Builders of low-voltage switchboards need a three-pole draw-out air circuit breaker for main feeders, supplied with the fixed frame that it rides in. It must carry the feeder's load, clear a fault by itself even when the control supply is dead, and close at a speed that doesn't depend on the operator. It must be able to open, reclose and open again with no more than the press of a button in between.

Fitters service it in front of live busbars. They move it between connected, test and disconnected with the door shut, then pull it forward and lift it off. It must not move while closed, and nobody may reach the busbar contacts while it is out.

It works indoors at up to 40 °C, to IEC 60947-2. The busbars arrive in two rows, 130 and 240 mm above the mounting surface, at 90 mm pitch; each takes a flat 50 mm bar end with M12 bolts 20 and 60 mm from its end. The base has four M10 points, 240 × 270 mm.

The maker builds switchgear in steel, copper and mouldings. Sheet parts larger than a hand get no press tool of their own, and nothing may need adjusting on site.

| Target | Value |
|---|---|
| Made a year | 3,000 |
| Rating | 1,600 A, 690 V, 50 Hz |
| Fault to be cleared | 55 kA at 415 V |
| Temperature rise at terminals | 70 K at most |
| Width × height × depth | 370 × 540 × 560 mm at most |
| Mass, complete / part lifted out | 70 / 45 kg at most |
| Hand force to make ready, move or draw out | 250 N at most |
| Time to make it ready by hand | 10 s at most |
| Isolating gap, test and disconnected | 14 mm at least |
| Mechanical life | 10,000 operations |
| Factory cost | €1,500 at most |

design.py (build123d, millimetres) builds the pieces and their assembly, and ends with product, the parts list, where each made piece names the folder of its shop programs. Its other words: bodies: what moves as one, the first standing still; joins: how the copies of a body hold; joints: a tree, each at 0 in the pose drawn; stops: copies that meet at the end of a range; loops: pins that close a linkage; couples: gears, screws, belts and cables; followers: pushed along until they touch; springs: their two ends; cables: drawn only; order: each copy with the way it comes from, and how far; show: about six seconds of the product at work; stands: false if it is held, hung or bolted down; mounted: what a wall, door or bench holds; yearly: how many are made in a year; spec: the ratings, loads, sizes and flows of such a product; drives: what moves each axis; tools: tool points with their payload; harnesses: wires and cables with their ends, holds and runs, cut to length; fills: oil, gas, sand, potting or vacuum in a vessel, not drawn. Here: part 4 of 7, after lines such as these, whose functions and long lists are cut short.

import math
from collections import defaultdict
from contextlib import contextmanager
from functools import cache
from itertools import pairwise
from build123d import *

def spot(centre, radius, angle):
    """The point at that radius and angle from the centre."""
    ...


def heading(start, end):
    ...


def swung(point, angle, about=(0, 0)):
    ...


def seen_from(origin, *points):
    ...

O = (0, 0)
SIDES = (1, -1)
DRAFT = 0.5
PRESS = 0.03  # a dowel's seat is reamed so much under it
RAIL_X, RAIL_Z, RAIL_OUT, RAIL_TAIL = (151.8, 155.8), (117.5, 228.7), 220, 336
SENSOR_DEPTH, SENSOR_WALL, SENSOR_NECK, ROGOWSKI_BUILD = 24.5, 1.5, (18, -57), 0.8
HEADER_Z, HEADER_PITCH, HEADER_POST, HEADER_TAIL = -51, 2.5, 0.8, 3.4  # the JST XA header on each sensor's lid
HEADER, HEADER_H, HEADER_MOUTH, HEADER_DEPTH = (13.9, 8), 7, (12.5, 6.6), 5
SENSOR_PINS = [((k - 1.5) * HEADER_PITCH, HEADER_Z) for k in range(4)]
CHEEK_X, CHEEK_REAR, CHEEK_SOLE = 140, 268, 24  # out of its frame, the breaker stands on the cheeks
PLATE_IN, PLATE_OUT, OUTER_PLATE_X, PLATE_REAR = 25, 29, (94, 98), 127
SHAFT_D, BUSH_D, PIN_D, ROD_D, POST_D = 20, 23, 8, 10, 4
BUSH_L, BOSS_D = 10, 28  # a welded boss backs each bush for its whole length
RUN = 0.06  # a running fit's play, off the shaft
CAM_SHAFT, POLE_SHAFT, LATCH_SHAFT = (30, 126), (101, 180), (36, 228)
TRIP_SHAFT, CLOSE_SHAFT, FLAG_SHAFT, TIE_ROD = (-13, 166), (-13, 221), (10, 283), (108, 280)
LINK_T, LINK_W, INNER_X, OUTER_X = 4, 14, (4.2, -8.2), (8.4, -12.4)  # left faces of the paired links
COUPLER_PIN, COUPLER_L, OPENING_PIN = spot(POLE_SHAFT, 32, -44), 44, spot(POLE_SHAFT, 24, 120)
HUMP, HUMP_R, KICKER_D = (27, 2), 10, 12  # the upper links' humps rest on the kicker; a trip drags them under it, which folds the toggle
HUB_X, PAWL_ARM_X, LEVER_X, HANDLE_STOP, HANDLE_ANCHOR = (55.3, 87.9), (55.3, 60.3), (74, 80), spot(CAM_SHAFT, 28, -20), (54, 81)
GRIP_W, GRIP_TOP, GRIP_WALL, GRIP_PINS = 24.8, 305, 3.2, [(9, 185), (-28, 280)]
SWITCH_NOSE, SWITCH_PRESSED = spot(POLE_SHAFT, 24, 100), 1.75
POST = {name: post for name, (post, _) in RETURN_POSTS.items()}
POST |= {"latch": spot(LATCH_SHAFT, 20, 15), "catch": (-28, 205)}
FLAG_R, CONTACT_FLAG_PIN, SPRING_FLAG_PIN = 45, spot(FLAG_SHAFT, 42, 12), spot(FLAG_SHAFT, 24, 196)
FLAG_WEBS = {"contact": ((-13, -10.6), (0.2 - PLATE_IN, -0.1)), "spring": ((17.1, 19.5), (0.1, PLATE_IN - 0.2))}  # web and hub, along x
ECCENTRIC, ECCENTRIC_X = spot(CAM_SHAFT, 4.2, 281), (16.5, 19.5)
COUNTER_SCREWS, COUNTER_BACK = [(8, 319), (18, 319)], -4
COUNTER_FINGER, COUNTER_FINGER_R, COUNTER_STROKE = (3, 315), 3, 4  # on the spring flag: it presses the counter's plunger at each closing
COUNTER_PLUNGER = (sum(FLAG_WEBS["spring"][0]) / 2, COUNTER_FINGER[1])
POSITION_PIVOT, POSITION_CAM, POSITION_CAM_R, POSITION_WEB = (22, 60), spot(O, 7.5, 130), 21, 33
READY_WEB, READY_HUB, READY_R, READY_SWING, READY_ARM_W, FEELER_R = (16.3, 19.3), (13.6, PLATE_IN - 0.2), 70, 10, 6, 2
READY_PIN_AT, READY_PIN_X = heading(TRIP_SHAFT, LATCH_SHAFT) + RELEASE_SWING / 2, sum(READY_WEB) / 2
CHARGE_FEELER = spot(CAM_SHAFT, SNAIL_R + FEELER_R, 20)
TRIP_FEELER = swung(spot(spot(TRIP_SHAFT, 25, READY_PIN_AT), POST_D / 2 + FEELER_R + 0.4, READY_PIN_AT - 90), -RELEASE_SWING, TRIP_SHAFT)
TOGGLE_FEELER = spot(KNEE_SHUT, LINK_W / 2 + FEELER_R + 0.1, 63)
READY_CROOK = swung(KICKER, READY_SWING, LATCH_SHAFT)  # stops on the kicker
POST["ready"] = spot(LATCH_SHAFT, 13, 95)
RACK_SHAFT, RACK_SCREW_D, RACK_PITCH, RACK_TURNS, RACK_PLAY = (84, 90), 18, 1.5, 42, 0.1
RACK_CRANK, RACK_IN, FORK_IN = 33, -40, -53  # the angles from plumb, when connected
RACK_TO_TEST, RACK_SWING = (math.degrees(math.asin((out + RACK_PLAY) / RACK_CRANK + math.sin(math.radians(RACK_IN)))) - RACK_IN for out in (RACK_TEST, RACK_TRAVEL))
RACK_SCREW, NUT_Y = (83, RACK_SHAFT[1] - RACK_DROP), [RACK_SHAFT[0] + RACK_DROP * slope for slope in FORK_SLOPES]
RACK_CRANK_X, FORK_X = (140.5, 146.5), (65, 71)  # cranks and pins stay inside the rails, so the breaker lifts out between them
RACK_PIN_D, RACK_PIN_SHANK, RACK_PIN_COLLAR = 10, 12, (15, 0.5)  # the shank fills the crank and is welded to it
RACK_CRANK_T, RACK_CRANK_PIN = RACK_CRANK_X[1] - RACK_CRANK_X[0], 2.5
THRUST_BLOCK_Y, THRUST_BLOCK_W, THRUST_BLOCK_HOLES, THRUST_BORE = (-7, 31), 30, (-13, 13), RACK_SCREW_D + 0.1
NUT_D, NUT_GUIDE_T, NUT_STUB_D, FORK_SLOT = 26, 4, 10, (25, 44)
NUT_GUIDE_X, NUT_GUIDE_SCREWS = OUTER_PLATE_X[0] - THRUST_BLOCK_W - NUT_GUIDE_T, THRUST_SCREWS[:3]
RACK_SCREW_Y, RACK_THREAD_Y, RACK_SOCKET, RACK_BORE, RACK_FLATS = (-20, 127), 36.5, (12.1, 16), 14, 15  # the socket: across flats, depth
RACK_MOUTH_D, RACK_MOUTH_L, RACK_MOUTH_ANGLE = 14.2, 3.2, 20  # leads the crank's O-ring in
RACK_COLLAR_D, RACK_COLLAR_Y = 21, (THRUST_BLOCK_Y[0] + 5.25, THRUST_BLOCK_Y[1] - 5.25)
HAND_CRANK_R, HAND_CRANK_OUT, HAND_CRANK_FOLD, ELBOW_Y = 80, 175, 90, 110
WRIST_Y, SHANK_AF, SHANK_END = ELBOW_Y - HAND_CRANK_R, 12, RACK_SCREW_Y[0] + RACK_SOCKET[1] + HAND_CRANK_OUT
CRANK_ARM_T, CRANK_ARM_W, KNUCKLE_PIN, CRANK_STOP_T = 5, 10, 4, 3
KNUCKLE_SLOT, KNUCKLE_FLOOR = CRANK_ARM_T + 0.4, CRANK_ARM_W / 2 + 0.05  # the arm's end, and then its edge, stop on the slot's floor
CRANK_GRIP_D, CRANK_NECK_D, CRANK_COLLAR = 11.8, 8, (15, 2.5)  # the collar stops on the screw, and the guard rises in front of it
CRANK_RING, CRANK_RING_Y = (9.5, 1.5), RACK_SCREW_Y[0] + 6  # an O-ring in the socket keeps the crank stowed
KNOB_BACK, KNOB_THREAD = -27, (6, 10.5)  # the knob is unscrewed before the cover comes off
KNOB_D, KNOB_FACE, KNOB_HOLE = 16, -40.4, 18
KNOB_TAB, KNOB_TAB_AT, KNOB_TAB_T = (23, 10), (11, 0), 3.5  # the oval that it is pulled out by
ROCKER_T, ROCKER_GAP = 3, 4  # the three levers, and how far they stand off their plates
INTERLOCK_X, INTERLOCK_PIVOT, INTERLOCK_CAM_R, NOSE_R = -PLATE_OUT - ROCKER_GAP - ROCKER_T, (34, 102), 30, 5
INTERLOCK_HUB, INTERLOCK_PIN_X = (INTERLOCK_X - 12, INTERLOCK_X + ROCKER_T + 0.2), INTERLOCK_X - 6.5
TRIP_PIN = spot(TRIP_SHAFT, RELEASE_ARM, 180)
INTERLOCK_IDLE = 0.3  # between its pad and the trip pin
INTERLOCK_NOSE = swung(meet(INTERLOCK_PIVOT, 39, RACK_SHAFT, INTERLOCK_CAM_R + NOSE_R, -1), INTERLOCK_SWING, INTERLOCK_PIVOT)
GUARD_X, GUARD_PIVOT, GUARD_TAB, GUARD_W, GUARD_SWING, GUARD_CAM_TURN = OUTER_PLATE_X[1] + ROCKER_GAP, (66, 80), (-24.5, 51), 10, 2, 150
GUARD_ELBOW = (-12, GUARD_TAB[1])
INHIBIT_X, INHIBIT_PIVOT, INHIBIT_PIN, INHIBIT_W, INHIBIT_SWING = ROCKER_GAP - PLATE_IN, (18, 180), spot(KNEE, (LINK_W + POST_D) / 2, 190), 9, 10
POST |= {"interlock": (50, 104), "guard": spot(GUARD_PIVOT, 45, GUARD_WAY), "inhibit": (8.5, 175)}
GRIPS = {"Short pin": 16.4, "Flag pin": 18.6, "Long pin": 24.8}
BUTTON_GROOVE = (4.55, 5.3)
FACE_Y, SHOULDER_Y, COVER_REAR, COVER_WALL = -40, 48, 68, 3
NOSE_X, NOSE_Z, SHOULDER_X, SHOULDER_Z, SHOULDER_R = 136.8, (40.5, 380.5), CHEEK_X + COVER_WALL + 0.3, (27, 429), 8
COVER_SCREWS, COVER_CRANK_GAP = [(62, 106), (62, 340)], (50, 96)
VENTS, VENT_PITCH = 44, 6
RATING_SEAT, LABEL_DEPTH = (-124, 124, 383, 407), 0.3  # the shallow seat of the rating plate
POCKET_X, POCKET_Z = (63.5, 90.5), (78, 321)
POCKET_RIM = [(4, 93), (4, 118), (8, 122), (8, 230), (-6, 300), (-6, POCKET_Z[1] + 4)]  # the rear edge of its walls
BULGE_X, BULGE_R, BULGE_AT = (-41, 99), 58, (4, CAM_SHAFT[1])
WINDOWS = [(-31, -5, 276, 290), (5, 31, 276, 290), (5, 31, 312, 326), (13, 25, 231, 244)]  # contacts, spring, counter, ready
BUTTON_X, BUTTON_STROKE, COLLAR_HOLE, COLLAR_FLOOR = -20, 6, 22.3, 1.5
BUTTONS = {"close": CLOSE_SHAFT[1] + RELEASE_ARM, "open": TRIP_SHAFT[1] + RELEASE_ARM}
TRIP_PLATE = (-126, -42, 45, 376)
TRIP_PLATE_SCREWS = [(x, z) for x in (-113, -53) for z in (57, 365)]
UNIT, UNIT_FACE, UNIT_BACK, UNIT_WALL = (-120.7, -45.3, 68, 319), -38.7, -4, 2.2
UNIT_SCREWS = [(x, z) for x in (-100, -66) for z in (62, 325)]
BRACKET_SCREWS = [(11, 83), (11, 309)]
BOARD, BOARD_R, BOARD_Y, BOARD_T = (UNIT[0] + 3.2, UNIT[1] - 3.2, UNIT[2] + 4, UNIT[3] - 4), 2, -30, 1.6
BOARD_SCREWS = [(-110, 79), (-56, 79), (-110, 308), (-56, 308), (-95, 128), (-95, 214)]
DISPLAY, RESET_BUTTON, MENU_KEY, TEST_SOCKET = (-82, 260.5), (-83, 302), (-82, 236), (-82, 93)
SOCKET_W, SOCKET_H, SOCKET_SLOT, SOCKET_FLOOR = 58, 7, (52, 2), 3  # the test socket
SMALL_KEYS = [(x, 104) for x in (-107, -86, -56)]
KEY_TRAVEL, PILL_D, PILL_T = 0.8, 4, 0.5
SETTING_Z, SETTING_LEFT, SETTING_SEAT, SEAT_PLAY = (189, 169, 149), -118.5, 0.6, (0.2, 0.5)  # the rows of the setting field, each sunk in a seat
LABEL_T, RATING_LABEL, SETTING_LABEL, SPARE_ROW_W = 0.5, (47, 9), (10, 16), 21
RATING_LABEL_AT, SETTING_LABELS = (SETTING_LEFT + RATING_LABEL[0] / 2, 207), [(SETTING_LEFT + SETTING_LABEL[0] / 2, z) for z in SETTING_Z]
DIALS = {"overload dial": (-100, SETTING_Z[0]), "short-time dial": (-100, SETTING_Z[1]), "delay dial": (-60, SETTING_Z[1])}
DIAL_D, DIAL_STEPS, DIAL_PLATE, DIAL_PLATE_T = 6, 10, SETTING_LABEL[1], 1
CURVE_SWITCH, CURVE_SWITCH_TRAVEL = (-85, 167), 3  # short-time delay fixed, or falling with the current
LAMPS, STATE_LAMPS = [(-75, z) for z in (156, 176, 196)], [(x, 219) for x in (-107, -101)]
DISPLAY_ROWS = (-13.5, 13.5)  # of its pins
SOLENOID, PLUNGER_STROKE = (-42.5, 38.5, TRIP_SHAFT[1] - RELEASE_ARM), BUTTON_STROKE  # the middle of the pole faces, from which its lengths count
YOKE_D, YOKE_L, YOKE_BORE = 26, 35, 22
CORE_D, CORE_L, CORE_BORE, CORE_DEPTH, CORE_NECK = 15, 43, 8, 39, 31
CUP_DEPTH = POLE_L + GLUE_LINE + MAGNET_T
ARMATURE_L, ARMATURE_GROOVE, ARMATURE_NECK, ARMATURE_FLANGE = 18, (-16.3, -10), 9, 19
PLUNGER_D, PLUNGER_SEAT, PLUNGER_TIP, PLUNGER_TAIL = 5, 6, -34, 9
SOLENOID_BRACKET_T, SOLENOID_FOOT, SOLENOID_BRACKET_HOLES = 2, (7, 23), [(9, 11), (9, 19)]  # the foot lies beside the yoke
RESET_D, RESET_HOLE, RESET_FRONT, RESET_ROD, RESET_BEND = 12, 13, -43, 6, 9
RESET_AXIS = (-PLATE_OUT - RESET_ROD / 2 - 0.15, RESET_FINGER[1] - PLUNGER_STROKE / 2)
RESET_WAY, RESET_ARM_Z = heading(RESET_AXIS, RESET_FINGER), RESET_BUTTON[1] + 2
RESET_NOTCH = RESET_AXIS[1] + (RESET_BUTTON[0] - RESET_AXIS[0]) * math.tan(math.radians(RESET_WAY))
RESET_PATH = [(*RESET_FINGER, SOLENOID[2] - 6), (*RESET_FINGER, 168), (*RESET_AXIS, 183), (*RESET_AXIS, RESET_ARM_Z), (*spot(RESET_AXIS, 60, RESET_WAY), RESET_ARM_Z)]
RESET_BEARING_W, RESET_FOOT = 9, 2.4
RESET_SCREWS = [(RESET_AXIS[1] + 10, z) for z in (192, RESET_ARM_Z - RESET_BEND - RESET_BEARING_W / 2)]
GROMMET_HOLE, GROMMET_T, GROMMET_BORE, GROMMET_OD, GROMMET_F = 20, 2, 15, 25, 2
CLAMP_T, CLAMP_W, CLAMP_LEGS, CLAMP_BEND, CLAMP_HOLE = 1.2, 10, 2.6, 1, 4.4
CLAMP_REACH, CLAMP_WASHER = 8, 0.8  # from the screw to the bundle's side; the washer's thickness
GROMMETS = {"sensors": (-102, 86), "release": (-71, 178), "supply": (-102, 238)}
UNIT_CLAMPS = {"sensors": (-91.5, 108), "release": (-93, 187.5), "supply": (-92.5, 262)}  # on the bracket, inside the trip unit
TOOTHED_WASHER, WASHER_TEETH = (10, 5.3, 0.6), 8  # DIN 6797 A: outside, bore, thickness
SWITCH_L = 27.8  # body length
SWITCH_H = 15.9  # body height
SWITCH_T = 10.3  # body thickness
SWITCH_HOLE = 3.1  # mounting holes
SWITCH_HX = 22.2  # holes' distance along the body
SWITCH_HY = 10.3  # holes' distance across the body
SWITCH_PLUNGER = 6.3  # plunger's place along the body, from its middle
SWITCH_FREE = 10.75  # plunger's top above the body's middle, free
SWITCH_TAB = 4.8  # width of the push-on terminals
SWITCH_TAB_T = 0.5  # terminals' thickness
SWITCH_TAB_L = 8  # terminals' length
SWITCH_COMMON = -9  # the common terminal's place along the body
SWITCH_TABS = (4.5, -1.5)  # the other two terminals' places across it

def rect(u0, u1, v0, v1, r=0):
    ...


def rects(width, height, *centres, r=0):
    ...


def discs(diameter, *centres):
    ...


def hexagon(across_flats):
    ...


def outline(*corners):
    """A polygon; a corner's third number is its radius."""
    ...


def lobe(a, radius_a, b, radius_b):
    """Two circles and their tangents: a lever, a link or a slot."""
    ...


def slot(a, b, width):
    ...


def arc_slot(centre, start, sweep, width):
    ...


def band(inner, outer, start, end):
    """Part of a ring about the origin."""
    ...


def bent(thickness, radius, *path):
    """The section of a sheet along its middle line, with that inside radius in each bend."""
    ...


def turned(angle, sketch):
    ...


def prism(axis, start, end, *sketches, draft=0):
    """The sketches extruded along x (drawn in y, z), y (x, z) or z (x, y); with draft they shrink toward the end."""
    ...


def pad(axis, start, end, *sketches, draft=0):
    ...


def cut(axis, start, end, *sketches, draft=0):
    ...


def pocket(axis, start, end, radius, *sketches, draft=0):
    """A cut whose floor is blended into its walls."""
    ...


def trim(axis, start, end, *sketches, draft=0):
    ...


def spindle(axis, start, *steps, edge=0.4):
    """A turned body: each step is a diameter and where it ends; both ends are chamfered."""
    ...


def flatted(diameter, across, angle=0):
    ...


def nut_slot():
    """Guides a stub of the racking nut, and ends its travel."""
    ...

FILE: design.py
@cache
def make_solenoid_plunger():
    with BuildPart() as plunger:
        spindle("y", TRIP_SHAFT[0] + 7.05 - SOLENOID[1], (4, PLUNGER_TIP), (PLUNGER_D - RUN, -ARMATURE_L), (PLUNGER_SEAT + PRESS, -CUP_DEPTH), (CORE_BORE - 0.1, PLUNGER_TAIL))
    return plunger.part


@cache
def make_armature():
    with BuildPart() as armature:  # the reset crank's finger lies in its groove
        spindle("y", -ARMATURE_L, (ARMATURE_FLANGE, ARMATURE_GROOVE[0]), (ARMATURE_NECK, ARMATURE_GROOVE[1]), (YOKE_D, 0), edge=0.2)
        cut("y", -ARMATURE_L, 0, discs(PLUNGER_SEAT, O))
        cut("y", -CUP_DEPTH, 0, discs(YOKE_BORE, O))
    return armature.part


@cache
def make_solenoid_bracket():
    t, base, half, (low, high) = SOLENOID_BRACKET_T, -PLATE_OUT - SOLENOID[0], CORE_D / 2, SOLENOID_FOOT
    knee = base - 2 * t
    with BuildPart() as bracket:  # y = 0 inside its leg; the front one guides and stops the plunger, the rear one carries the core
        pad("z", low, high, bent(t, t, (knee - 2, -t / 2), (base - t / 2, -t / 2), (base - t / 2, 14)))
        pad("y", -t, 0, outline((-half, -half, 4), (knee - 3, -half, 4), (knee - 3, low, 1), (knee - 1, low), (knee - 1, high), (0, high, 4), (-half, low, 4)))
        cut("y", -t, 0, discs(PLUNGER_D + 0.2, O))
        cut("x", base - t, base, discs(3, *SOLENOID_BRACKET_HOLES))
    return bracket.part


def flag(web, hub, rim, pin, *fingers):
    """A drum segment with two fields, on a web and a hub; the numbers are spans along x."""
    with BuildPart() as drum:
        pad("x", *web, band(5, FLAG_R - 1, 170, 210) + lobe(O, 7, pin, 5), *fingers)
        for end in hub:
            pad("x", web[0], end, discs(13, O), draft=1)
        for end in rim:
            pad("x", web[0], end, band(FLAG_R - 2.4, FLAG_R, 169, 211), draft=1)
        pad("x", web[0], web[0] - 4, discs(9, pin), draft=1)
        cut("x", *hub, discs(PIN_D + 0.5, O), draft=DRAFT)
        cut("x", web[0] - 4, web[1], discs(POST_D, pin))
    return drum.part


@cache
def make_contact_flag():
    return flag(*FLAG_WEBS["contact"], WINDOWS[0][:2], *seen_from(FLAG_SHAFT, CONTACT_FLAG_PIN))


@cache
def make_spring_flag():
    pin, finger = seen_from(FLAG_SHAFT, SPRING_FLAG_PIN, COUNTER_FINGER)
    return flag(*FLAG_WEBS["spring"], WINDOWS[1][:2], pin, lobe(O, 6, finger, COUNTER_FINGER_R))


@cache
def make_flag_link():
    end = (math.dist(OPENING_PIN, CONTACT_FLAG_PIN), 0)
    with BuildPart() as link:
        pad("x", 0, 2, slot(O, end, 7) + discs(14, O) + discs(10, end))
        cut("x", 0, 2, discs(PIN_D + 0.1, O), discs(POST_D + 0.2, end))
    return link.part


@cache
def make_charge_link():
    (pin,) = seen_from(ECCENTRIC, SPRING_FLAG_PIN)
    with BuildPart() as link:  # from the eccentric to the spring flag
        pad("x", 19.7, 22.7, slot(O, pin, 8) + discs(42, O) + discs(10, pin))
        cut("x", 19.7, 22.7, discs(33.2, O), discs(POST_D + 0.2, pin))
    return link.part


@cache
def make_ready_flag():
    charge, trip, toggle, crook, post = seen_from(LATCH_SHAFT, CHARGE_FEELER, TRIP_FEELER, TOGGLE_FEELER, READY_CROOK, POST["ready"])
    wrist, field, half, face = swung(charge, READY_SWING + 3), (175, 186), READY_ARM_W / 2, READY_WEB[0]
    heel = spot(trip, 4, READY_PIN_AT - 90)
    above, below = (spot(crook, KICKER_D / 2 + half + 0.05, angle) for angle in (65, -30))
    with BuildSketch() as web:
        add([lobe(O, 8.5, end, r) for end, r in ((spot(O, READY_R - 2.5, field[0] + 2), 2), (heel, half), (above, half), (post, 4.8))])
        add([arc_slot(crook, above, -95, READY_ARM_W), slot(below, toggle, READY_ARM_W), slot(toggle, wrist, READY_ARM_W)])
        add([lobe(wrist, half, charge, FEELER_R), lobe(heel, half, trip, FEELER_R)])
    with BuildPart() as flag_arm:
        pad("x", *READY_WEB, web.sketch)
        for end in READY_HUB:
            pad("x", face, end, discs(15, O), draft=1)
        for end in WINDOWS[3][:2]:
            pad("x", face, end, band(READY_R - 2.2, READY_R, *field), draft=DRAFT)
        pad("x", face, OUTER_X[0] + 0.6, discs(2 * FEELER_R, toggle), draft=DRAFT)
        pad("x", face, READY_HUB[0], discs(8.5, post), draft=1)
        cut("x", *READY_HUB, discs(ROD_D + 0.3, O), draft=DRAFT)
        cut("x", *READY_HUB, discs(POST_D, post))
    return flag_arm.part


# ---------------------------------------------------------------- racking drive


@cache
def make_racking_screw():
    (head, tip), (across, depth) = RACK_SCREW_Y, RACK_SOCKET
    with BuildPart() as screw:
        spindle("y", head, (RACK_SCREW_D, RACK_COLLAR_Y[0]), (RACK_COLLAR_D, RACK_COLLAR_Y[1]), (RACK_SCREW_D, tip), edge=0.8)
        cut("y", head + depth, tip, discs(RACK_BORE, O))
        cut("y", tip, tip - 0.5, discs(RACK_BORE + 1, O), draft=45)
        cut("y", head, head + depth, turned(30, hexagon(across)))
        cut("y", head, head + RACK_MOUTH_L, discs(RACK_MOUTH_D, O), draft=RACK_MOUTH_ANGLE)
    return screw.part


def knuckle(y, way):
    """The slot for the crank's arm, open that way along y, and its pin's seat."""
    cut("y", y - way * KNUCKLE_FLOOR, y + way * CRANK_ARM_W, rects(KNUCKLE_SLOT, 2 * SHANK_AF, O))
    cut("x", -SHANK_AF, SHANK_AF, discs(KNUCKLE_PIN - PRESS, (y, 0)))


@cache
def make_crank_shank():
    with BuildPart() as shank:
        pad("y", ELBOW_Y - CRANK_ARM_W / 2, SHANK_END, turned(30, hexagon(SHANK_AF)))
        knuckle(ELBOW_Y, -1)
        cut("y", SHANK_END, SHANK_END - 11, discs(5, O))
        cut("y", SHANK_END, SHANK_END - 14, discs(4.2, O))
    return shank.part


@cache
def make_crank_stop():
    with BuildPart() as stop:  # lands behind the socket, so the crank is captive
        spindle("y", SHANK_END, (RACK_BORE - 0.2, SHANK_END + CRANK_STOP_T), edge=0.3)
        cut("y", SHANK_END, SHANK_END + CRANK_STOP_T, discs(5.1, O))
    return stop.part


@cache
def make_crank_arm():
    half = CRANK_ARM_W / 2
    with BuildPart() as arm:
        pad("x", -CRANK_ARM_T / 2, CRANK_ARM_T / 2, outline((WRIST_Y - half, -half, half), (ELBOW_Y + half, -half), (ELBOW_Y + half, half, half), (WRIST_Y - half, half)))
        cut("x", -CRANK_ARM_T, CRANK_ARM_T, discs(KNUCKLE_PIN + 0.1, (WRIST_Y, 0), (ELBOW_Y, 0)))
    return arm.part


@cache
def make_crank_grip():
    (d, length), (collar_d, collar_t), (bore, cord), mouth = KNOB_THREAD, CRANK_COLLAR, CRANK_RING, RACK_SCREW_Y[0]
    stud = [(d, KNOB_BACK - 1.6), (d - 1.4, KNOB_BACK), (CRANK_NECK_D, mouth - collar_t)]
    groove = [(CRANK_GRIP_D, CRANK_RING_Y - 0.7 * cord), (bore, CRANK_RING_Y + 0.7 * cord)]
    with BuildPart() as grip:
        spindle("y", KNOB_BACK - length, *stud, (collar_d, mouth), *groove, (CRANK_GRIP_D, WRIST_Y + CRANK_ARM_W / 2), edge=0.6)
        knuckle(WRIST_Y, 1)
    return grip.part


@cache
def make_crank_knob():
    d, length = KNOB_THREAD
    with BuildSketch() as oval:
        with Locations(KNOB_TAB_AT):
            Ellipse(KNOB_TAB[0] / 2, KNOB_TAB[1] / 2)
    with BuildPart() as knob:
        pad("y", KNOB_FACE, KNOB_FACE - KNOB_TAB_T, oval.sketch, draft=3)
        fillet(knob.edges().group_by(Axis.Y)[0], 1.2)
        pad("y", KNOB_FACE, KNOB_BACK, discs(KNOB_D, O), draft=3)
        cut("y", KNOB_BACK, KNOB_BACK - length - 0.7, discs(d, O))
    return knob.part


@cache
def make_thrust_block():
    face = OUTER_PLATE_X[0] - RACK_SCREW[0]
    holes, back = [(0, z) for z in THRUST_BLOCK_HOLES], face - THRUST_BLOCK_W
    with BuildPart() as block:
        pad("y", -5, 5, rect(back, face, -18, 18) - discs(THRUST_BORE, O))
        cut("x", back, face, discs(4.2, *holes))
        for start, end in ((face, face - 10), (back, back + 10)):
            cut("x", start, end, discs(5, *holes))
    return block.part


@cache
def make_nut_guide():
    front, rear, z = THRUST_BLOCK_Y[0] - 7, NUT_Y[1] + 13, RACK_SCREW[1]
    with BuildPart() as guide:  # with the outer plate it carries the nut on both sides of the fork, so the screw is not bent
        pad("x", 0, NUT_GUIDE_T, outline((front, z - 18.5, 4), (rear, z - 18.5, 8), (rear, z + 13, 8), (NUT_Y[0] + 12, z + 13, 20), (NUT_Y[0] - 4, z + 9.5, 20), (THRUST_BLOCK_Y[1], z + 9.5, 20), (front + 14, z + 18.5, 20), (front, z + 18.5, 4)))
        cut("x", 0, NUT_GUIDE_T, nut_slot(), discs(5.2, *NUT_GUIDE_SCREWS))
    return guide.part


@cache
def make_racking_nut():
    start, left, right, end = (x - RACK_SCREW[0] for x in (NUT_GUIDE_X, FORK_X[1] + 0.2, OUTER_PLATE_X[0] - 0.1, OUTER_PLATE_X[1]))
    with BuildPart() as nut:
        spindle("x", start, (NUT_STUB_D, left), (NUT_D, right), (NUT_STUB_D, end))
        cut("y", -NUT_D, NUT_D, discs(RACK_SCREW_D, O))
    return nut.part


@cache
def make_racking_shaft():
    shoulder, end = RACK_CRANK_X
    with BuildPart() as shaft:
        spindle("x", -end, (SHAFT_D - RUN, end))
        for side in SIDES:
            cut("x", side * shoulder, side * end, discs(30, O) - flatted(SHAFT_D + 2, RACK_FLATS, RACK_IN - 90))
            with Locations(Location((side * (shoulder + end) / 2, 0, 0), (RACK_IN - 90, 0, 0))):
                Cylinder(RACK_CRANK_PIN / 2, 30, mode=Mode.SUBTRACT)
        cut("z", -SHAFT_D, SHAFT_D, discs(4, (INTERLOCK_PIN_X, 0)))
    return shaft.part


@cache
def make_racking_fork():
    near, far = ((radius, 0) for radius in FORK_SLOT)
    with BuildPart() as fork:  # along y
        pad("x", *FORK_X, discs(32, O) + slot(O, far, 23))
        cut("x", *FORK_X, discs(SHAFT_D, O), slot(near, far, NUT_STUB_D + 0.2))
    return fork.part


@cache
def make_racking_crank():
    with BuildPart() as crank:  # along y; the flats drive it, and a cross pin keeps it on
        pad("x", 0, RACK_CRANK_T, lobe(O, 15, (RACK_CRANK, 0), 10))
        cut("x", 0, RACK_CRANK_T, flatted(SHAFT_D, RACK_FLATS), discs(RACK_PIN_SHANK, (RACK_CRANK, 0)))
        cut("z", -15, 15, discs(RACK_CRANK_PIN, (RACK_CRANK_T / 2, 0)))
    return crank.part


@cache
def make_racking_pin():
    with BuildPart() as pin:  # z = 0 on the crank's outer face
        spindle("z", -RACK_CRANK_T, (RACK_PIN_SHANK, 0), RACK_PIN_COLLAR, (RACK_PIN_D, RAIL_X[0] - RACK_CRANK_X[1] - 0.3))
    return pin.part


@cache
def make_position_cam():
    with BuildPart() as cam:
        pad("x", POSITION_WEB - 0.5, POSITION_WEB + 3.5, discs(2 * POSITION_CAM_R, POSITION_CAM) - discs(SHAFT_D, O))
    return cam.part


@cache
def make_position_flag():
    tail = RACK_SHAFT[1] + POSITION_CAM[1] - POSITION_CAM_R - POSITION_PIVOT[1]  # the drum's weight holds it against the cam
    with BuildPart() as flag_arm:
        pad("x", POSITION_WEB, POSITION_WEB + 3, band(4, 52, 174, 192) + outline((0, 0), (8, 2), (26, 7), (48, 7), (64, tail - 4, 1), (64, tail, 1), (48, tail), (24, 12), (0, 5)))
        for end in (PLATE_OUT + 0.2, PLATE_IN + GRIPS["Short pin"]):
            pad("x", POSITION_WEB, end, discs(14, O), draft=DRAFT)
        pad("x", POSITION_WEB, 68, band(49.5, 53.5, 171, 193), draft=DRAFT)
        cut("x", PLATE_OUT, 42, discs(PIN_D + 0.3, O), draft=DRAFT)
    return flag_arm.part


@cache
def make_interlock_cam():
    (end, face), ramp = INTERLOCK_HUB, 60
    root = (math.dist(RACK_SHAFT, INTERLOCK_NOSE) - NOSE_R / math.sin(math.radians(ramp)), 0)
    notch = outline((*root, NOSE_R), spot(root, 14, ramp), spot(root, 14, -ramp))
    notches = [turned(heading(RACK_SHAFT, INTERLOCK_NOSE) - angle, notch) for angle in (0, RACK_TO_TEST, RACK_SWING)]  # connected, test, disconnected
    with BuildPart() as cam:
        pad("x", face - ROCKER_T, face, discs(2 * INTERLOCK_CAM_R, O) - notches)
        pad("x", face - ROCKER_T, end, discs(27, O), draft=1)
        cut("x", face, end, discs(SHAFT_D + 0.7, O), draft=1)
        cut("z", -14, 14, discs(4, (INTERLOCK_PIN_X, 0)))
    return cam.part


@cache
def make_interlock_lever():
    (y, z), heel, knee = TRIP_PIN, spot(INTERLOCK_NOSE, 10, heading(RACK_SHAFT, INTERLOCK_NOSE)), (-8, 104)
    top = z - POST_D / 2 - INTERLOCK_IDLE
    with BuildPart() as lever:  # between the three positions it holds the trip shaft turned
        pad("x", 0, ROCKER_T, lobe(INTERLOCK_PIVOT, 9, heel, 6) + lobe(heel, 6, INTERLOCK_NOSE, NOSE_R) + lobe(INTERLOCK_PIVOT, 9, POST["interlock"], 4.5) + lobe(INTERLOCK_PIVOT, 9, knee, 7))
        pad("x", 0, ROCKER_T, lobe(knee, 7, (y - 2, top - 16), 4) + rect(y - 6.5, y + 2.5, top - 19, top, 1))
        cut("x", 0, ROCKER_T, discs(PIN_D + 0.2, INTERLOCK_PIVOT), discs(POST_D, POST["interlock"]))
    return lever.part


@cache
def make_crank_guard():
    (front, z), knee, middle = GUARD_TAB, (65, 112), ROCKER_T / 2
    tip = spot(swung(SWITCH_NOSE, GUARD_CAM_TURN, POLE_SHAFT), 8 + NOSE_R, 180)
    with BuildPart() as guard:  # the open pole shaft holds it down; else its tab rises into the stowed crank's neck, and locks it in
        pad("x", 0, ROCKER_T, slot(GUARD_PIVOT, GUARD_ELBOW, GUARD_W) + discs(18, GUARD_PIVOT) + slot(GUARD_PIVOT, knee, 11) + lobe(knee, 5.5, tip, NOSE_R))
        pad("z", z - GUARD_W / 2, z + GUARD_W / 2, bent(ROCKER_T, ROCKER_T, (middle, GUARD_ELBOW[0]), (middle, front), (RACK_SCREW[0] - 8 - GUARD_X, front)))
        cut("x", 0, ROCKER_T, discs(PIN_D + 0.2, GUARD_PIVOT), discs(POST_D, POST["guard"]))
    return guard.part


@cache
def make_inhibit_lever():
    nose = spot(INHIBIT_PIVOT, math.dist(INHIBIT_PIVOT, POST["close"]) - 8.3, heading(INHIBIT_PIVOT, POST["close"]) + 1 - INHIBIT_SWING)
    with BuildPart() as lever:  # swings under the close shaft's lever, unless the toggle lies folded on a set latch
        pad("x", 0, ROCKER_T, lobe(INHIBIT_PIVOT, 8, nose, 3.5) + lobe(INHIBIT_PIVOT, 8, POST["inhibit"], 4.5) + slot(INHIBIT_PIVOT, INHIBIT_PIN, INHIBIT_W))
        cut("x", 0, ROCKER_T, discs(PIN_D + 0.2, INHIBIT_PIVOT), discs(POST_D, POST["inhibit"], INHIBIT_PIN))
    return lever.part


@cache
def make_pivot_sleeve():
    with BuildPart() as sleeve:  # z = 0 on the plate
        spindle("z", 0, (12, ROCKER_GAP), (PIN_D, ROCKER_GAP + ROCKER_T + 0.2), edge=0.2)
        cut("z", 0, 10, discs(5.2, O))
    return sleeve.part


# ---------------------------------------------------------------- cover, controls and trip unit


def cover_body(wall):
    """Nose and shoulder, drawn in by that wall."""
    with BuildPart() as shoulder:
        pad("y", COVER_REAR, SHOULDER_Y + wall, rect(wall - SHOULDER_X, SHOULDER_X - wall, SHOULDER_Z[0] + wall, SHOULDER_Z[1] - wall, SHOULDER_R + 2 - wall), draft=1)
        fillet(shoulder.edges().group_by(Axis.Y)[0], SHOULDER_R - wall)
    with BuildPart() as body:
        pad("y", COVER_REAR, FACE_Y + wall, rect(wall - NOSE_X, NOSE_X - wall, NOSE_Z[0] + wall, NOSE_Z[1] - wall), draft=1)
        chamfer(body.edges().filter_by(Axis.Z).group_by(Axis.Y)[0], 4.5 - 0.6 * wall)
        fillet(body.edges().filter_by(Axis.X).group_by(Axis.Y)[0], 1.5 - wall / 3)
        add(shoulder.part)
    return body.part


def bulge(wall):
    with BuildPart() as barrel:
        pad("y", FACE_Y + wall + 0.5, FACE_Y - 16, rect(BULGE_X[0] + wall, BULGE_X[1] - wall, 70, 180), draft=2)
        trim("x", -60, 110, discs(2 * (BULGE_R - wall), BULGE_AT))
    return barrel.part


def handle_pocket():
    (left, right), (low, high) = POCKET_X, POCKET_Z
    with BuildPart() as room:
        pad("y", FACE_Y - 15, 10, rect(left - 0.3, right + 0.3, low - 1, high), draft=1)
        trim("x", left - 1, right + 1, outline((-56, low - 0.3), (FACE_Y, low), (10, 99), (10, 306), (-9, 307), (-9, high + 1), (-56, high + 1)))
    return room.part


def vents():
    return prism("y", SHOULDER_Y - 1, SHOULDER_Y + 11, rects(4, 20, *[((k - (VENTS - 1) / 2) * VENT_PITCH, 423) for k in range(VENTS)]), draft=3)


def crank_gaps():
    """Where the racking cranks swing into the shoulder's sides"""
    return prism("y", COVER_REAR, SHOULDER_Y + COVER_WALL + 0.5, *[rect(s * (CHEEK_X - 6), s * (SHOULDER_X + 4), *COVER_CRANK_GAP) for s in SIDES], draft=3)


@cache
def make_front_cover():
    inside, (left, right), (low, high) = FACE_Y + COVER_WALL, POCKET_X, POCKET_Z
    with BuildPart() as walls:  # round the handle
        pad("y", FACE_Y - 14, 8, rect(left - 3.6, right + 3.6, low - 4, high + 3.6), draft=1)
        trim("x", left - 4, right + 4, outline((inside - 1, low - 3.5), *POCKET_RIM, (inside - 1, high + 4)) + (discs(2 * BULGE_R - 2, BULGE_AT) & rect(-60, inside, 80, 170)))
    with BuildPart() as seam:  # round the knock-out for a key lock
        pad("y", FACE_Y, FACE_Y - 16, rect(-33, 33, 91, 161, 7) - rect(-32, 32, 92, 160, 6))
        cut("x", -40, 40, discs(2 * BULGE_R - 1.6, BULGE_AT))
    with BuildPart() as cover:
        add([cover_body(0), bulge(0)])
        add([cover_body(COVER_WALL), bulge(COVER_WALL)], mode=Mode.SUBTRACT)
        add(walls.part)
        pad("y", inside, inside + 2, rect(37.5, 130.5, 46.5, 77, 2), draft=1)
        add([handle_pocket(), seam.part], mode=Mode.SUBTRACT)
        cut("x", left, right, outline((FACE_Y - 1, high - 1), (FACE_Y + 1.2, high - 1), (FACE_Y + 0.3, NOSE_Z[1]), (FACE_Y - 1, NOSE_Z[1])))  # finger lead above the handle
        cut("y", FACE_Y - 5, FACE_Y, discs(37, (BUTTON_X, BUTTONS["open"])), draft=1)
        cut("y", FACE_Y, FACE_Y + 2.5, rect(40, 128, 49, 74.5, 1), draft=2)  # racking panel
        cut("y", FACE_Y, inside + 4, discs(KNOB_HOLE, RACK_SCREW), rect(53, 67, 58, 68.5, 2), draft=1)
        cut("y", FACE_Y, FACE_Y + 1, rect(*[v + d for v, d in zip(TRIP_PLATE, (-0.4, 0.4) * 2)], 2))
        cut("y", FACE_Y, inside, rect(*[v + d for v, d in zip(UNIT, (-0.6, 0.6) * 2)], 2), *[rect(*w, 1) for w in WINDOWS], discs(COLLAR_HOLE, *[(BUTTON_X, z) for z in BUTTONS.values()]))
        pad("y", inside, inside + 7, discs(6.5, *TRIP_PLATE_SCREWS), draft=1)
        cut("y", FACE_Y, inside + 7, discs(2.3, *TRIP_PLATE_SCREWS))
        cut("y", SHOULDER_Y, SHOULDER_Y + LABEL_DEPTH, rect(*RATING_SEAT, 1.5), draft=5)
        add(vents(), mode=Mode.SUBTRACT)
        add(crank_gaps(), mode=Mode.SUBTRACT)
        cut("x", -SHOULDER_X, SHOULDER_X, discs(4.5, *COVER_SCREWS))
    return cover.part


@cache
def make_trip_plate():
    with BuildPart() as plate:
        pad("y", FACE_Y + 1, FACE_Y - 1, rect(*TRIP_PLATE, 2), draft=3)
        cut("y", FACE_Y - 1, FACE_Y + 1, rect(-119, -47, 72, 287, 1), discs(15, RESET_BUTTON), discs(3.3, *TRIP_PLATE_SCREWS), draft=1)
    return plate.part

@cache
def make_window_pane():
    with BuildPart() as pane:
        pad("y", 0, 1, outline((9, 227, 2), (35, 227, 2), (35, 330, 2), (1, 330, 2), (1, 294, 2), (-35, 294, 2), (-35, 272, 2), (9, 272, 2)))
    return pane.part


def grip_profile(wall):
    """The handle in side view, drawn in by that wall and open to the rear."""
    front = seen_from(CAM_SHAFT, (8, 99 - wall / 4), (-1, 111), (-6, 132), (-7, 158), (-9, 185), (-14, 212), (-24, 238), (-36, 262), (-42, 285), (-41, GRIP_TOP - wall))
    back = seen_from(CAM_SHAFT, (-20, GRIP_TOP + 0.4 - wall), (-15, 270), (8, 228), (20, 185), (14, 140), (14, 98.9 - wall / 4))
    with BuildSketch() as profile:
        with BuildLine():
            face = Spline(*[(y + wall, z) for y, z in front])
            rear = Spline(*[(y + 4 * wall, z) for y, z in back])
            Line(face @ 1, rear @ 0)
            Line(rear @ 1, face @ 0)
        make_face()
        fillet(profile.vertices().sort_by_distance(face @ 1)[0], 9 - wall)
    return profile.sketch


def grip_hollow():
    """A groove for the steel lever, and one to each side of it"""
    lever, top = (LEVER_X[1] - LEVER_X[0]) / 2, GRIP_TOP - CAM_SHAFT[1]
    with BuildPart() as hollow:
        pad("y", 0, -75, rect(-lever - 0.7, lever + 0.7, -30, top), *[rect(s * (lever + 2), s * (GRIP_W / 2 - 2.5), -30, top) for s in SIDES], draft=DRAFT)
        trim("x", -GRIP_W, GRIP_W, grip_profile(GRIP_WALL))
    return hollow.part


@cache
def make_handle_grip():
    half = GRIP_W / 2
    with BuildPart() as grip:
        pad("y", 0, -75, rect(-half, half, -30, GRIP_TOP - CAM_SHAFT[1] + 5), draft=1)
        trim("x", -GRIP_W, GRIP_W, grip_profile(0))
        crown = [e for f in grip.faces() if abs(f.normal_at().X) < 0.5 and (f.normal_at().Y < -0.3 or f.normal_at().Z > 0.9) for e in f.edges() if abs(e.center().X) > half - 2]
        fillet(crown, 4.5)
        add(grip_hollow(), mode=Mode.SUBTRACT)
        cut("x", -half, half, discs(4, *seen_from(CAM_SHAFT, *GRIP_PINS)))
    return grip.part


def collar(diameter, height, *lugs):
    ribs = [turned(60 * k, rect(11.5, diameter, -0.8, 0.8, 0.5)) for k in range(6)]  # guide the button's head
    with BuildPart() as ring:  # y = 0 on the cover's face
        pad("y", 0, -height, discs(diameter, O), draft=4)
        fillet(ring.edges().sort_by(Axis.Y)[0], 1.5)
        if lugs:
            pad("y", 0, -3.5, *lugs, draft=2)
        pad("y", 0, 4.5, discs(COLLAR_HOLE - 0.3, O), draft=1)
        cut("y", -height, -COLLAR_FLOOR, discs(diameter - 7.5, O) - ribs, draft=1)
        pocket("y", -COLLAR_FLOOR, 2.5, 1, discs(16, O), draft=1)
        cut("y", 2.5, 4.5, discs(PIN_D + 0.2, O))
    return ring.part


@cache
def make_close_collar():
    return collar(33, 10)


@cache
def make_open_collar():
    return collar(36, 12, *[slot((s * 8, 8), (s * 13, 13), 9) for s in SIDES])  # the lugs are for a sealing cap


@cache
def make_push_button():
    tip = TRIP_SHAFT[0] - 7.05 - FACE_Y
    with BuildPart() as button:  # y = 0 on the cover's face
        pad("y", -COLLAR_FLOOR - BUTTON_STROKE, -14, discs(22.2, O), draft=1)
        fillet(button.edges().sort_by(Axis.Y)[0], 1.5)
        cut("y", -14, -13.5, discs(13, O), draft=45)
        pocket("y", -COLLAR_FLOOR - BUTTON_STROKE, -11.5, 1, discs(17.5, O), draft=1)
        pad("y", -11.5, tip, discs(PIN_D + 0.1, O), draft=DRAFT)
        cut("y", *BUTTON_GROOVE, discs(PIN_D, O) - discs(6, O))
        cut("y", tip, -10, discs(3.8, O), draft=DRAFT)
    return button.part


@cache
def make_trip_unit_bracket():
    web, face = UNIT_BACK + 1, -PLATE_OUT - 1
    with BuildPart() as bracket:  # also the back of the case
        pad("y", UNIT_BACK, UNIT_BACK + 2, rect(UNIT[0], -46, 55, 332, 3))
        for y, z in BRACKET_SCREWS:
            pad("z", z - 13, z + 13, bent(2, 2, (-48, web), (face, web), (face, y + 6.5)))
        cut("x", face - 1, face + 1, discs(4.5, *BRACKET_SCREWS))
        cut("y", UNIT_BACK, UNIT_BACK + 2, discs(4, *UNIT_SCREWS, *UNIT_CLAMPS.values()), discs(GROMMET_HOLE, *GROMMETS.values()), discs(RESET_D + 0.4, RESET_BUTTON))
    return bracket.part


def setting_seats():
    """For the rating label, each row's label and dial plate, and the delay dial's plate."""
    overload, _, delay = DIALS.values()
    widths = [overload[0] + DIAL_PLATE / 2 - SETTING_LEFT] * 2 + [SPARE_ROW_W]
    rows = [((width, DIAL_PLATE), (SETTING_LEFT + width / 2, z)) for width, z in zip(widths, SETTING_Z)]
    return [rects(w + 2 * SEAT_PLAY[0], h + 2 * SEAT_PLAY[1], centre, r=0.8) for (w, h), centre in ((RATING_LABEL, RATING_LABEL_AT), *rows, ((DIAL_PLATE, DIAL_PLATE), delay))]


@cache
def make_trip_unit_case():
    inside = UNIT_FACE + UNIT_WALL
    with BuildPart() as case:
        pad("y", UNIT_BACK, UNIT_FACE, rect(*UNIT, 4), draft=DRAFT)
        pad("y", UNIT_BACK, UNIT_BACK - 3, rects(14, 14, *UNIT_SCREWS, r=1))
        pocket("y", UNIT_BACK, inside, 1, rect(*[v + d for v, d in zip(UNIT, (UNIT_WALL, -UNIT_WALL) * 2)], 2), draft=DRAFT)
        pad("y", inside, BOARD_Y, discs(6.2, *BOARD_SCREWS), draft=1)
        cut("y", BOARD_Y, inside, discs(2.3, *BOARD_SCREWS))
        cut("y", UNIT_BACK, UNIT_BACK - 3, discs(4.5, *UNIT_SCREWS))
        cut("y", UNIT_FACE, inside, rects(32, 25, DISPLAY, r=0.5), rects(3.6, 8, CURVE_SWITCH, r=0.5), rects(SOCKET_W + 1, SOCKET_H + 1, TEST_SOCKET, r=1))
        cut("y", UNIT_FACE, inside, discs(RESET_D + 0.4, RESET_BUTTON), discs(DIAL_D + 0.6, *DIALS.values()), menu_key_shape(0.3), small_key_shapes(0.3), discs(3.2, *LAMPS, *STATE_LAMPS))
        cut("y", UNIT_FACE, UNIT_FACE + SETTING_SEAT, *setting_seats())
        cut("y", UNIT_FACE, UNIT_FACE + LABEL_DEPTH, rect(DISPLAY[0] - 21, DISPLAY[0] + 21, MENU_KEY[1] - 2, DISPLAY[1] + 15, 1) + rect(-117, -49, MENU_KEY[1] - 2.4, MENU_KEY[1] - 1.4))  # the display's surround, and the seam under it
    return case.part


@cache
def make_trip_board():
    with BuildPart() as board:  # x and y as x and z on the front; the top side faces the case
        pad("z", 0, BOARD_T, rect(*BOARD, BOARD_R))
        cut("z", 0, BOARD_T, discs(3.2, *BOARD_SCREWS), discs(RESET_HOLE, RESET_BUTTON))
    return board.part


def label(width, height):
    with BuildPart() as foil:  # y = 0 on its seat
        pad("y", 0, -LABEL_T, rects(width, height, O, r=0.8))
    return foil.part


@cache
def make_rating_label():
    return label(*RATING_LABEL)


@cache
def make_setting_label():
    return label(*SETTING_LABEL)


@cache
def make_dial_plate():
    with BuildPart() as plate:  # y = 0 on its seat
        pad("y", 0, -DIAL_PLATE_T, rects(DIAL_PLATE, DIAL_PLATE, O, r=0.8) - discs(DIAL_D + 1, O))
        cut("y", -DIAL_PLATE_T, 0.25 - DIAL_PLATE_T, *[turned(360 * k / DIAL_STEPS, rects(0.5, 2, (0, 5.5))) for k in range(DIAL_STEPS)])  # ticks
    return plate.part


def small_key_shapes(grow):
    return discs(6 + 2 * grow, *SMALL_KEYS)


def menu_key_shape(grow):
    return lobe(MENU_KEY, 4.2 + grow, spot(MENU_KEY, 5, 90), 1.5 + grow)


def key_mat(sheet, shapes, *keys):
    with BuildPart() as mat:  # y = 0 on the board
        pad("y", 0, -1, sheet)
        pad("y", -1, -2.2, shapes(1.2), draft=45)  # each key stands on a thin conical web, which buckles
        pad("y", -2.2, -10, shapes(0), draft=1)
        cut("y", 0, -1, shapes(0.65))
        cut("y", -1, -2, shapes(0.65), draft=45)
        pad("y", -2, -KEY_TRAVEL - PILL_T, discs(PILL_D, *keys))  # carry the carbon pills, which close pads on the board
    return mat.part


@cache
def make_keypad():
    return key_mat(rect(-113, -50, 98.5, 110, 2), small_key_shapes, *SMALL_KEYS)


@cache
def make_menu_key():
    return key_mat(rects(16, 18, MENU_KEY, r=2), menu_key_shape, MENU_KEY)


@cache
def make_socket_cap():
    face = UNIT_FACE - BOARD_Y
    with BuildPart() as cap:  # y = 0 on the board; two tabs lie on the case, to peel it off by
        pad("y", face, face - 1.2, rects(SOCKET_W + 3, SOCKET_H + 2, O, r=1.5) + rects(7, 8, (-18, -4), (18, -4), r=1.5), draft=2)
        pad("y", face, -SOCKET_FLOOR - 1, rects(SOCKET_SLOT[0] + 0.2, SOCKET_SLOT[1] + 0.2, O, r=0.3), draft=DRAFT)  # squeezed into the socket
    return cap.part


def reset_hollow():
    """Cores the button from below"""
    return prism("z", -RESET_D / 2, 3, rect(-3.5, 3.5, RESET_FRONT + 3, RESET_NOTCH - 7, 1.5), draft=1)


def reset_notch():
    """For the crank's arm, with crowned flanks"""
    flanks = discs(30, *[(0, RESET_NOTCH + s * (15.4 + RESET_ROD / 2)) for s in SIDES])
    return prism("z", RESET_D / 2, RESET_ARM_Z - RESET_ROD / 2 - 0.2 - RESET_BUTTON[1], rects(RESET_D + 2, 12, (0, RESET_NOTCH)) - flanks, draft=1)


@cache
def make_reset_button():
    end, dome = RESET_NOTCH + 7, 20
    with BuildPart() as button:
        with BuildSketch() as section:
            add(rect(0, RESET_D / 2, RESET_FRONT, end) & slot((0, RESET_FRONT + dome), (0, end - dome), 2 * dome))
            fillet(section.vertices().group_by(Axis.X)[-1], 1.5)
        revolve(axis=Axis.Y)
        add(reset_hollow() + reset_notch(), mode=Mode.SUBTRACT)
    return button.part


@cache
def make_reset_crank():
    with BuildPart() as crank:
        with BuildLine():
            path = FilletPolyline(*RESET_PATH, radius=RESET_BEND)
        with BuildSketch(Plane(path @ 0, z_dir=path % 0)):
            Circle(RESET_ROD / 2)
        sweep()
    return crank.part


@cache
def make_reset_bearing():
    (x, y), screw, half = RESET_AXIS, RESET_SCREWS[0][0], RESET_BEARING_W / 2
    with BuildPart() as bearing:  # a bridge over the crank, which runs on the plate
        pad("z", -half, half, (slot(RESET_AXIS, (0, y), RESET_ROD + 5.2) + rect(-PLATE_OUT - RESET_FOOT, 0, y, screw + 5)) & rect(x - 10, -PLATE_OUT, 0, 50), draft=DRAFT)
        cut("z", half, -half, slot(RESET_AXIS, (0, y), RESET_ROD + 0.4), draft=DRAFT)
        cut("x", x, -PLATE_OUT, discs(4.4, (screw, 0)))
    return bearing.part


# ---------------------------------------------------------------- bought units


@cache
def make_display():
    with BuildPart() as display:  # y = 0 on the board
        pad("y", -3.4, -6.4, rects(36, 29, O))
        pad("y", 0, -3.4, rects(30, 1, *[(0, z) for z in DISPLAY_ROWS]))
    return display.part


@cache
def make_key_pill():
    with BuildPart() as pill:
        pad("z", 0, PILL_T, discs(PILL_D, O))
    return pill.part


@cache
def make_dial_body():
    with BuildPart() as body:
        pad("y", 0, -5, rects(10, 10, O))
        cut("y", -1, -5, discs(4.1, O))
    return body.part


@cache
def make_dial_rotor():
    with BuildPart() as rotor:
        spindle("y", -1.1, (4, -5.1), (DIAL_D, -9.6))
        cut("y", -8.4, -9.6, rects(0.9, 4.4, O))
    return rotor.part


@cache
def make_slider_body():
    with BuildPart() as body:  # y = 0 on the board
        pad("y", 0, -5, rects(4.4, 9, O))
        cut("y", -2, -5, rects(2.6, 2.6 + CURVE_SWITCH_TRAVEL, O))
    return body.part


@cache
def make_slider_knob():
    with BuildPart() as knob:
        pad("y", -2.05, -9, rects(2.5, 2.5, (0, -CURVE_SWITCH_TRAVEL / 2)))
    return knob.part


@cache
def make_test_socket():
    with BuildPart() as socket:
        pad("y", 0, -7.5, rects(SOCKET_W, SOCKET_H, O, r=0.8))
        cut("y", -7.5, -SOCKET_FLOOR, rects(*SOCKET_SLOT, O))
    return socket.part


@cache
def make_sensor_header():
    face, middle = -SENSOR_DEPTH - SENSOR_WALL, (0, HEADER_Z)
    mouth = face - HEADER_H
    with BuildPart() as header:  # JST XA, four ways; its posts reach through the lid
        pad("y", face, mouth, rects(*HEADER, middle, r=0.4))
        cut("y", mouth, mouth + HEADER_DEPTH, rects(*HEADER_MOUTH, middle))
        pad("y", mouth + 1, face + HEADER_TAIL, discs(HEADER_POST, *SENSOR_PINS))
    return header.part


@cache
def make_grommet():
    with BuildPart() as grommet:  # z = 0 on the panel
        pad("z", 0, GROMMET_F, discs(GROMMET_OD, O))
        pad("z", -GROMMET_T - GROMMET_F, -GROMMET_T, discs(GROMMET_OD, O))
        fillet(grommet.edges(), 0.4 * GROMMET_F)
        pad("z", -GROMMET_T, 0, discs(GROMMET_HOLE, O))
        cut("z", -GROMMET_T - GROMMET_F, GROMMET_F, discs(GROMMET_BORE, O))
    return grommet.part


def clamp_eye(size):
    """The bundle's axis in a P-clip: beside the screw, and above the seat."""
    return -CLAMP_REACH - size / 2, CLAMP_T + size / 2


@cache
def make_cable_clamp(size):
    ring, bend = (size + CLAMP_T) / 2, CLAMP_BEND + CLAMP_T / 2  # to the middle of the band
    eye, upper, end = clamp_eye(size), CLAMP_LEGS - CLAMP_T / 2, CLAMP_W / 2
    fall = math.degrees(math.asin((eye[1] - upper - bend) / (ring + bend)))
    knee = spot(eye, ring + bend, -fall)
    with BuildPart() as clamp:  # z = 0 on its seat, about its screw
        with BuildLine(Plane.XZ) as path:
            Line((end, CLAMP_T / 2), (eye[0], CLAMP_T / 2))
            CenterArc(eye, ring, -90, -270 - fall)
            CenterArc(knee, bend, 180 - fall, 90 + fall)
            Line((knee[0], upper), (end, upper))
        with BuildSketch(Plane((end, 0, CLAMP_T / 2), x_dir=(0, 1, 0), z_dir=(-1, 0, 0))):
            Rectangle(CLAMP_W, CLAMP_T)
        sweep(path=path.line)
        fillet(clamp.edges().filter_by(Axis.Z).group_by(Axis.X)[-1], 0.4 * CLAMP_W)
        cut("z", 0, CLAMP_LEGS, discs(CLAMP_HOLE, O))
    return clamp.part


@cache
def make_toothed_washer():
    outside, bore, thickness = TOOTHED_WASHER
    with BuildPart() as washer:
        with BuildSketch():
            add(discs(outside, O) - discs(bore, O))
            with PolarLocations(outside / 2, WASHER_TEETH):
                Rectangle(2.4, 1.6, mode=Mode.SUBTRACT)
        extrude(amount=thickness)
    return washer.part


@cache
def make_counter():
    x0, x1, z0, z1 = WINDOWS[2]
    with BuildPart() as counter:
        pad("y", -35.5, COUNTER_BACK, rect(x0 - 2, x1 + 1, z0 - 2, z1 + 2, 1))
        cut("y", -35.5, -34.5, rect(x0 + 2, x1 - 2, z0 + 3, z1 - 3))
        pad("y", -34.5, -35.2, rects(3.4, 7, *[((x0 + x1) / 2 + k * 4.2, (z0 + z1) / 2) for k in range(-2, 3)]))
        pad("x", PLATE_OUT, PLATE_OUT + 2, rect(-5, 24, z0, z1) - discs(3.4, *COUNTER_SCREWS))
        cut("y", COUNTER_BACK, COUNTER_BACK - 10, discs(4.1, COUNTER_PLUNGER))
    return counter.part


@cache
def make_counter_plunger():
    with BuildPart() as plunger:  # pressed in
        spindle("y", COUNTER_BACK - 8, (4, COUNTER_FINGER[0] - COUNTER_FINGER_R - 0.05))
    return plunger.part


@cache
def make_switch_body():
    mid = SWITCH_T / 2
    with BuildPart() as body:
        with Locations((0, 0, mid)):
            Box(SWITCH_L, SWITCH_H, SWITCH_T)
        fillet(body.edges().filter_by(Axis.Z), 1)
        with Locations(*[(s * SWITCH_HX / 2, -s * SWITCH_HY / 2, mid) for s in (-1, 1)]):
            Cylinder(SWITCH_HOLE / 2, SWITCH_T, mode=Mode.SUBTRACT)
        with Locations((0, 0, SWITCH_T)):
            Box(14, 8, 0.5, mode=Mode.SUBTRACT)  # the sunk field for the ratings
        with Locations(Location((SWITCH_PLUNGER, SWITCH_H / 2, mid), (90, 0, 0))):
            Cylinder(1.7, 12, mode=Mode.SUBTRACT)
        with Locations((SWITCH_COMMON, -SWITCH_H / 2 - SWITCH_TAB_L / 2 + 0.5, mid)):
            Box(SWITCH_TAB_T, SWITCH_TAB_L + 1, SWITCH_TAB)  # common
        with Locations(*[(SWITCH_L / 2 + SWITCH_TAB_L / 2 - 0.5, y, mid) for y in SWITCH_TABS]):
            Box(SWITCH_TAB_L + 1, SWITCH_TAB_T, SWITCH_TAB)  # normally closed, normally open
        with Locations(Location((SWITCH_COMMON, -SWITCH_H / 2 - SWITCH_TAB_L + 3, mid), (0, 90, 0))):
            Cylinder(0.8, 3, mode=Mode.SUBTRACT)
        with Locations(Location((SWITCH_L / 2 + SWITCH_TAB_L - 3, 1.5, mid), (90, 0, 0))):
            Cylinder(0.8, 9, mode=Mode.SUBTRACT)
    return body.part


@cache
def make_switch_plunger():
    with BuildPart() as plunger:
        with Locations(Location((SWITCH_PLUNGER, SWITCH_FREE, SWITCH_T / 2), (90, 0, 0))):
            Cylinder(1.6, 6, align=(Align.CENTER, Align.CENTER, Align.MIN))
        fillet(plunger.edges().group_by(Axis.Y)[-1], 1)
    return plunger.part


@cache
def make_bush():
    with BuildPart() as bush:  # the flange seats at z = 0
        spindle("z", -BUSH_L, (BUSH_D, 0), (30, 1.5), edge=0.3)
        cut("z", -BUSH_L, 1.5, discs(SHAFT_D, O))
    return bush.part
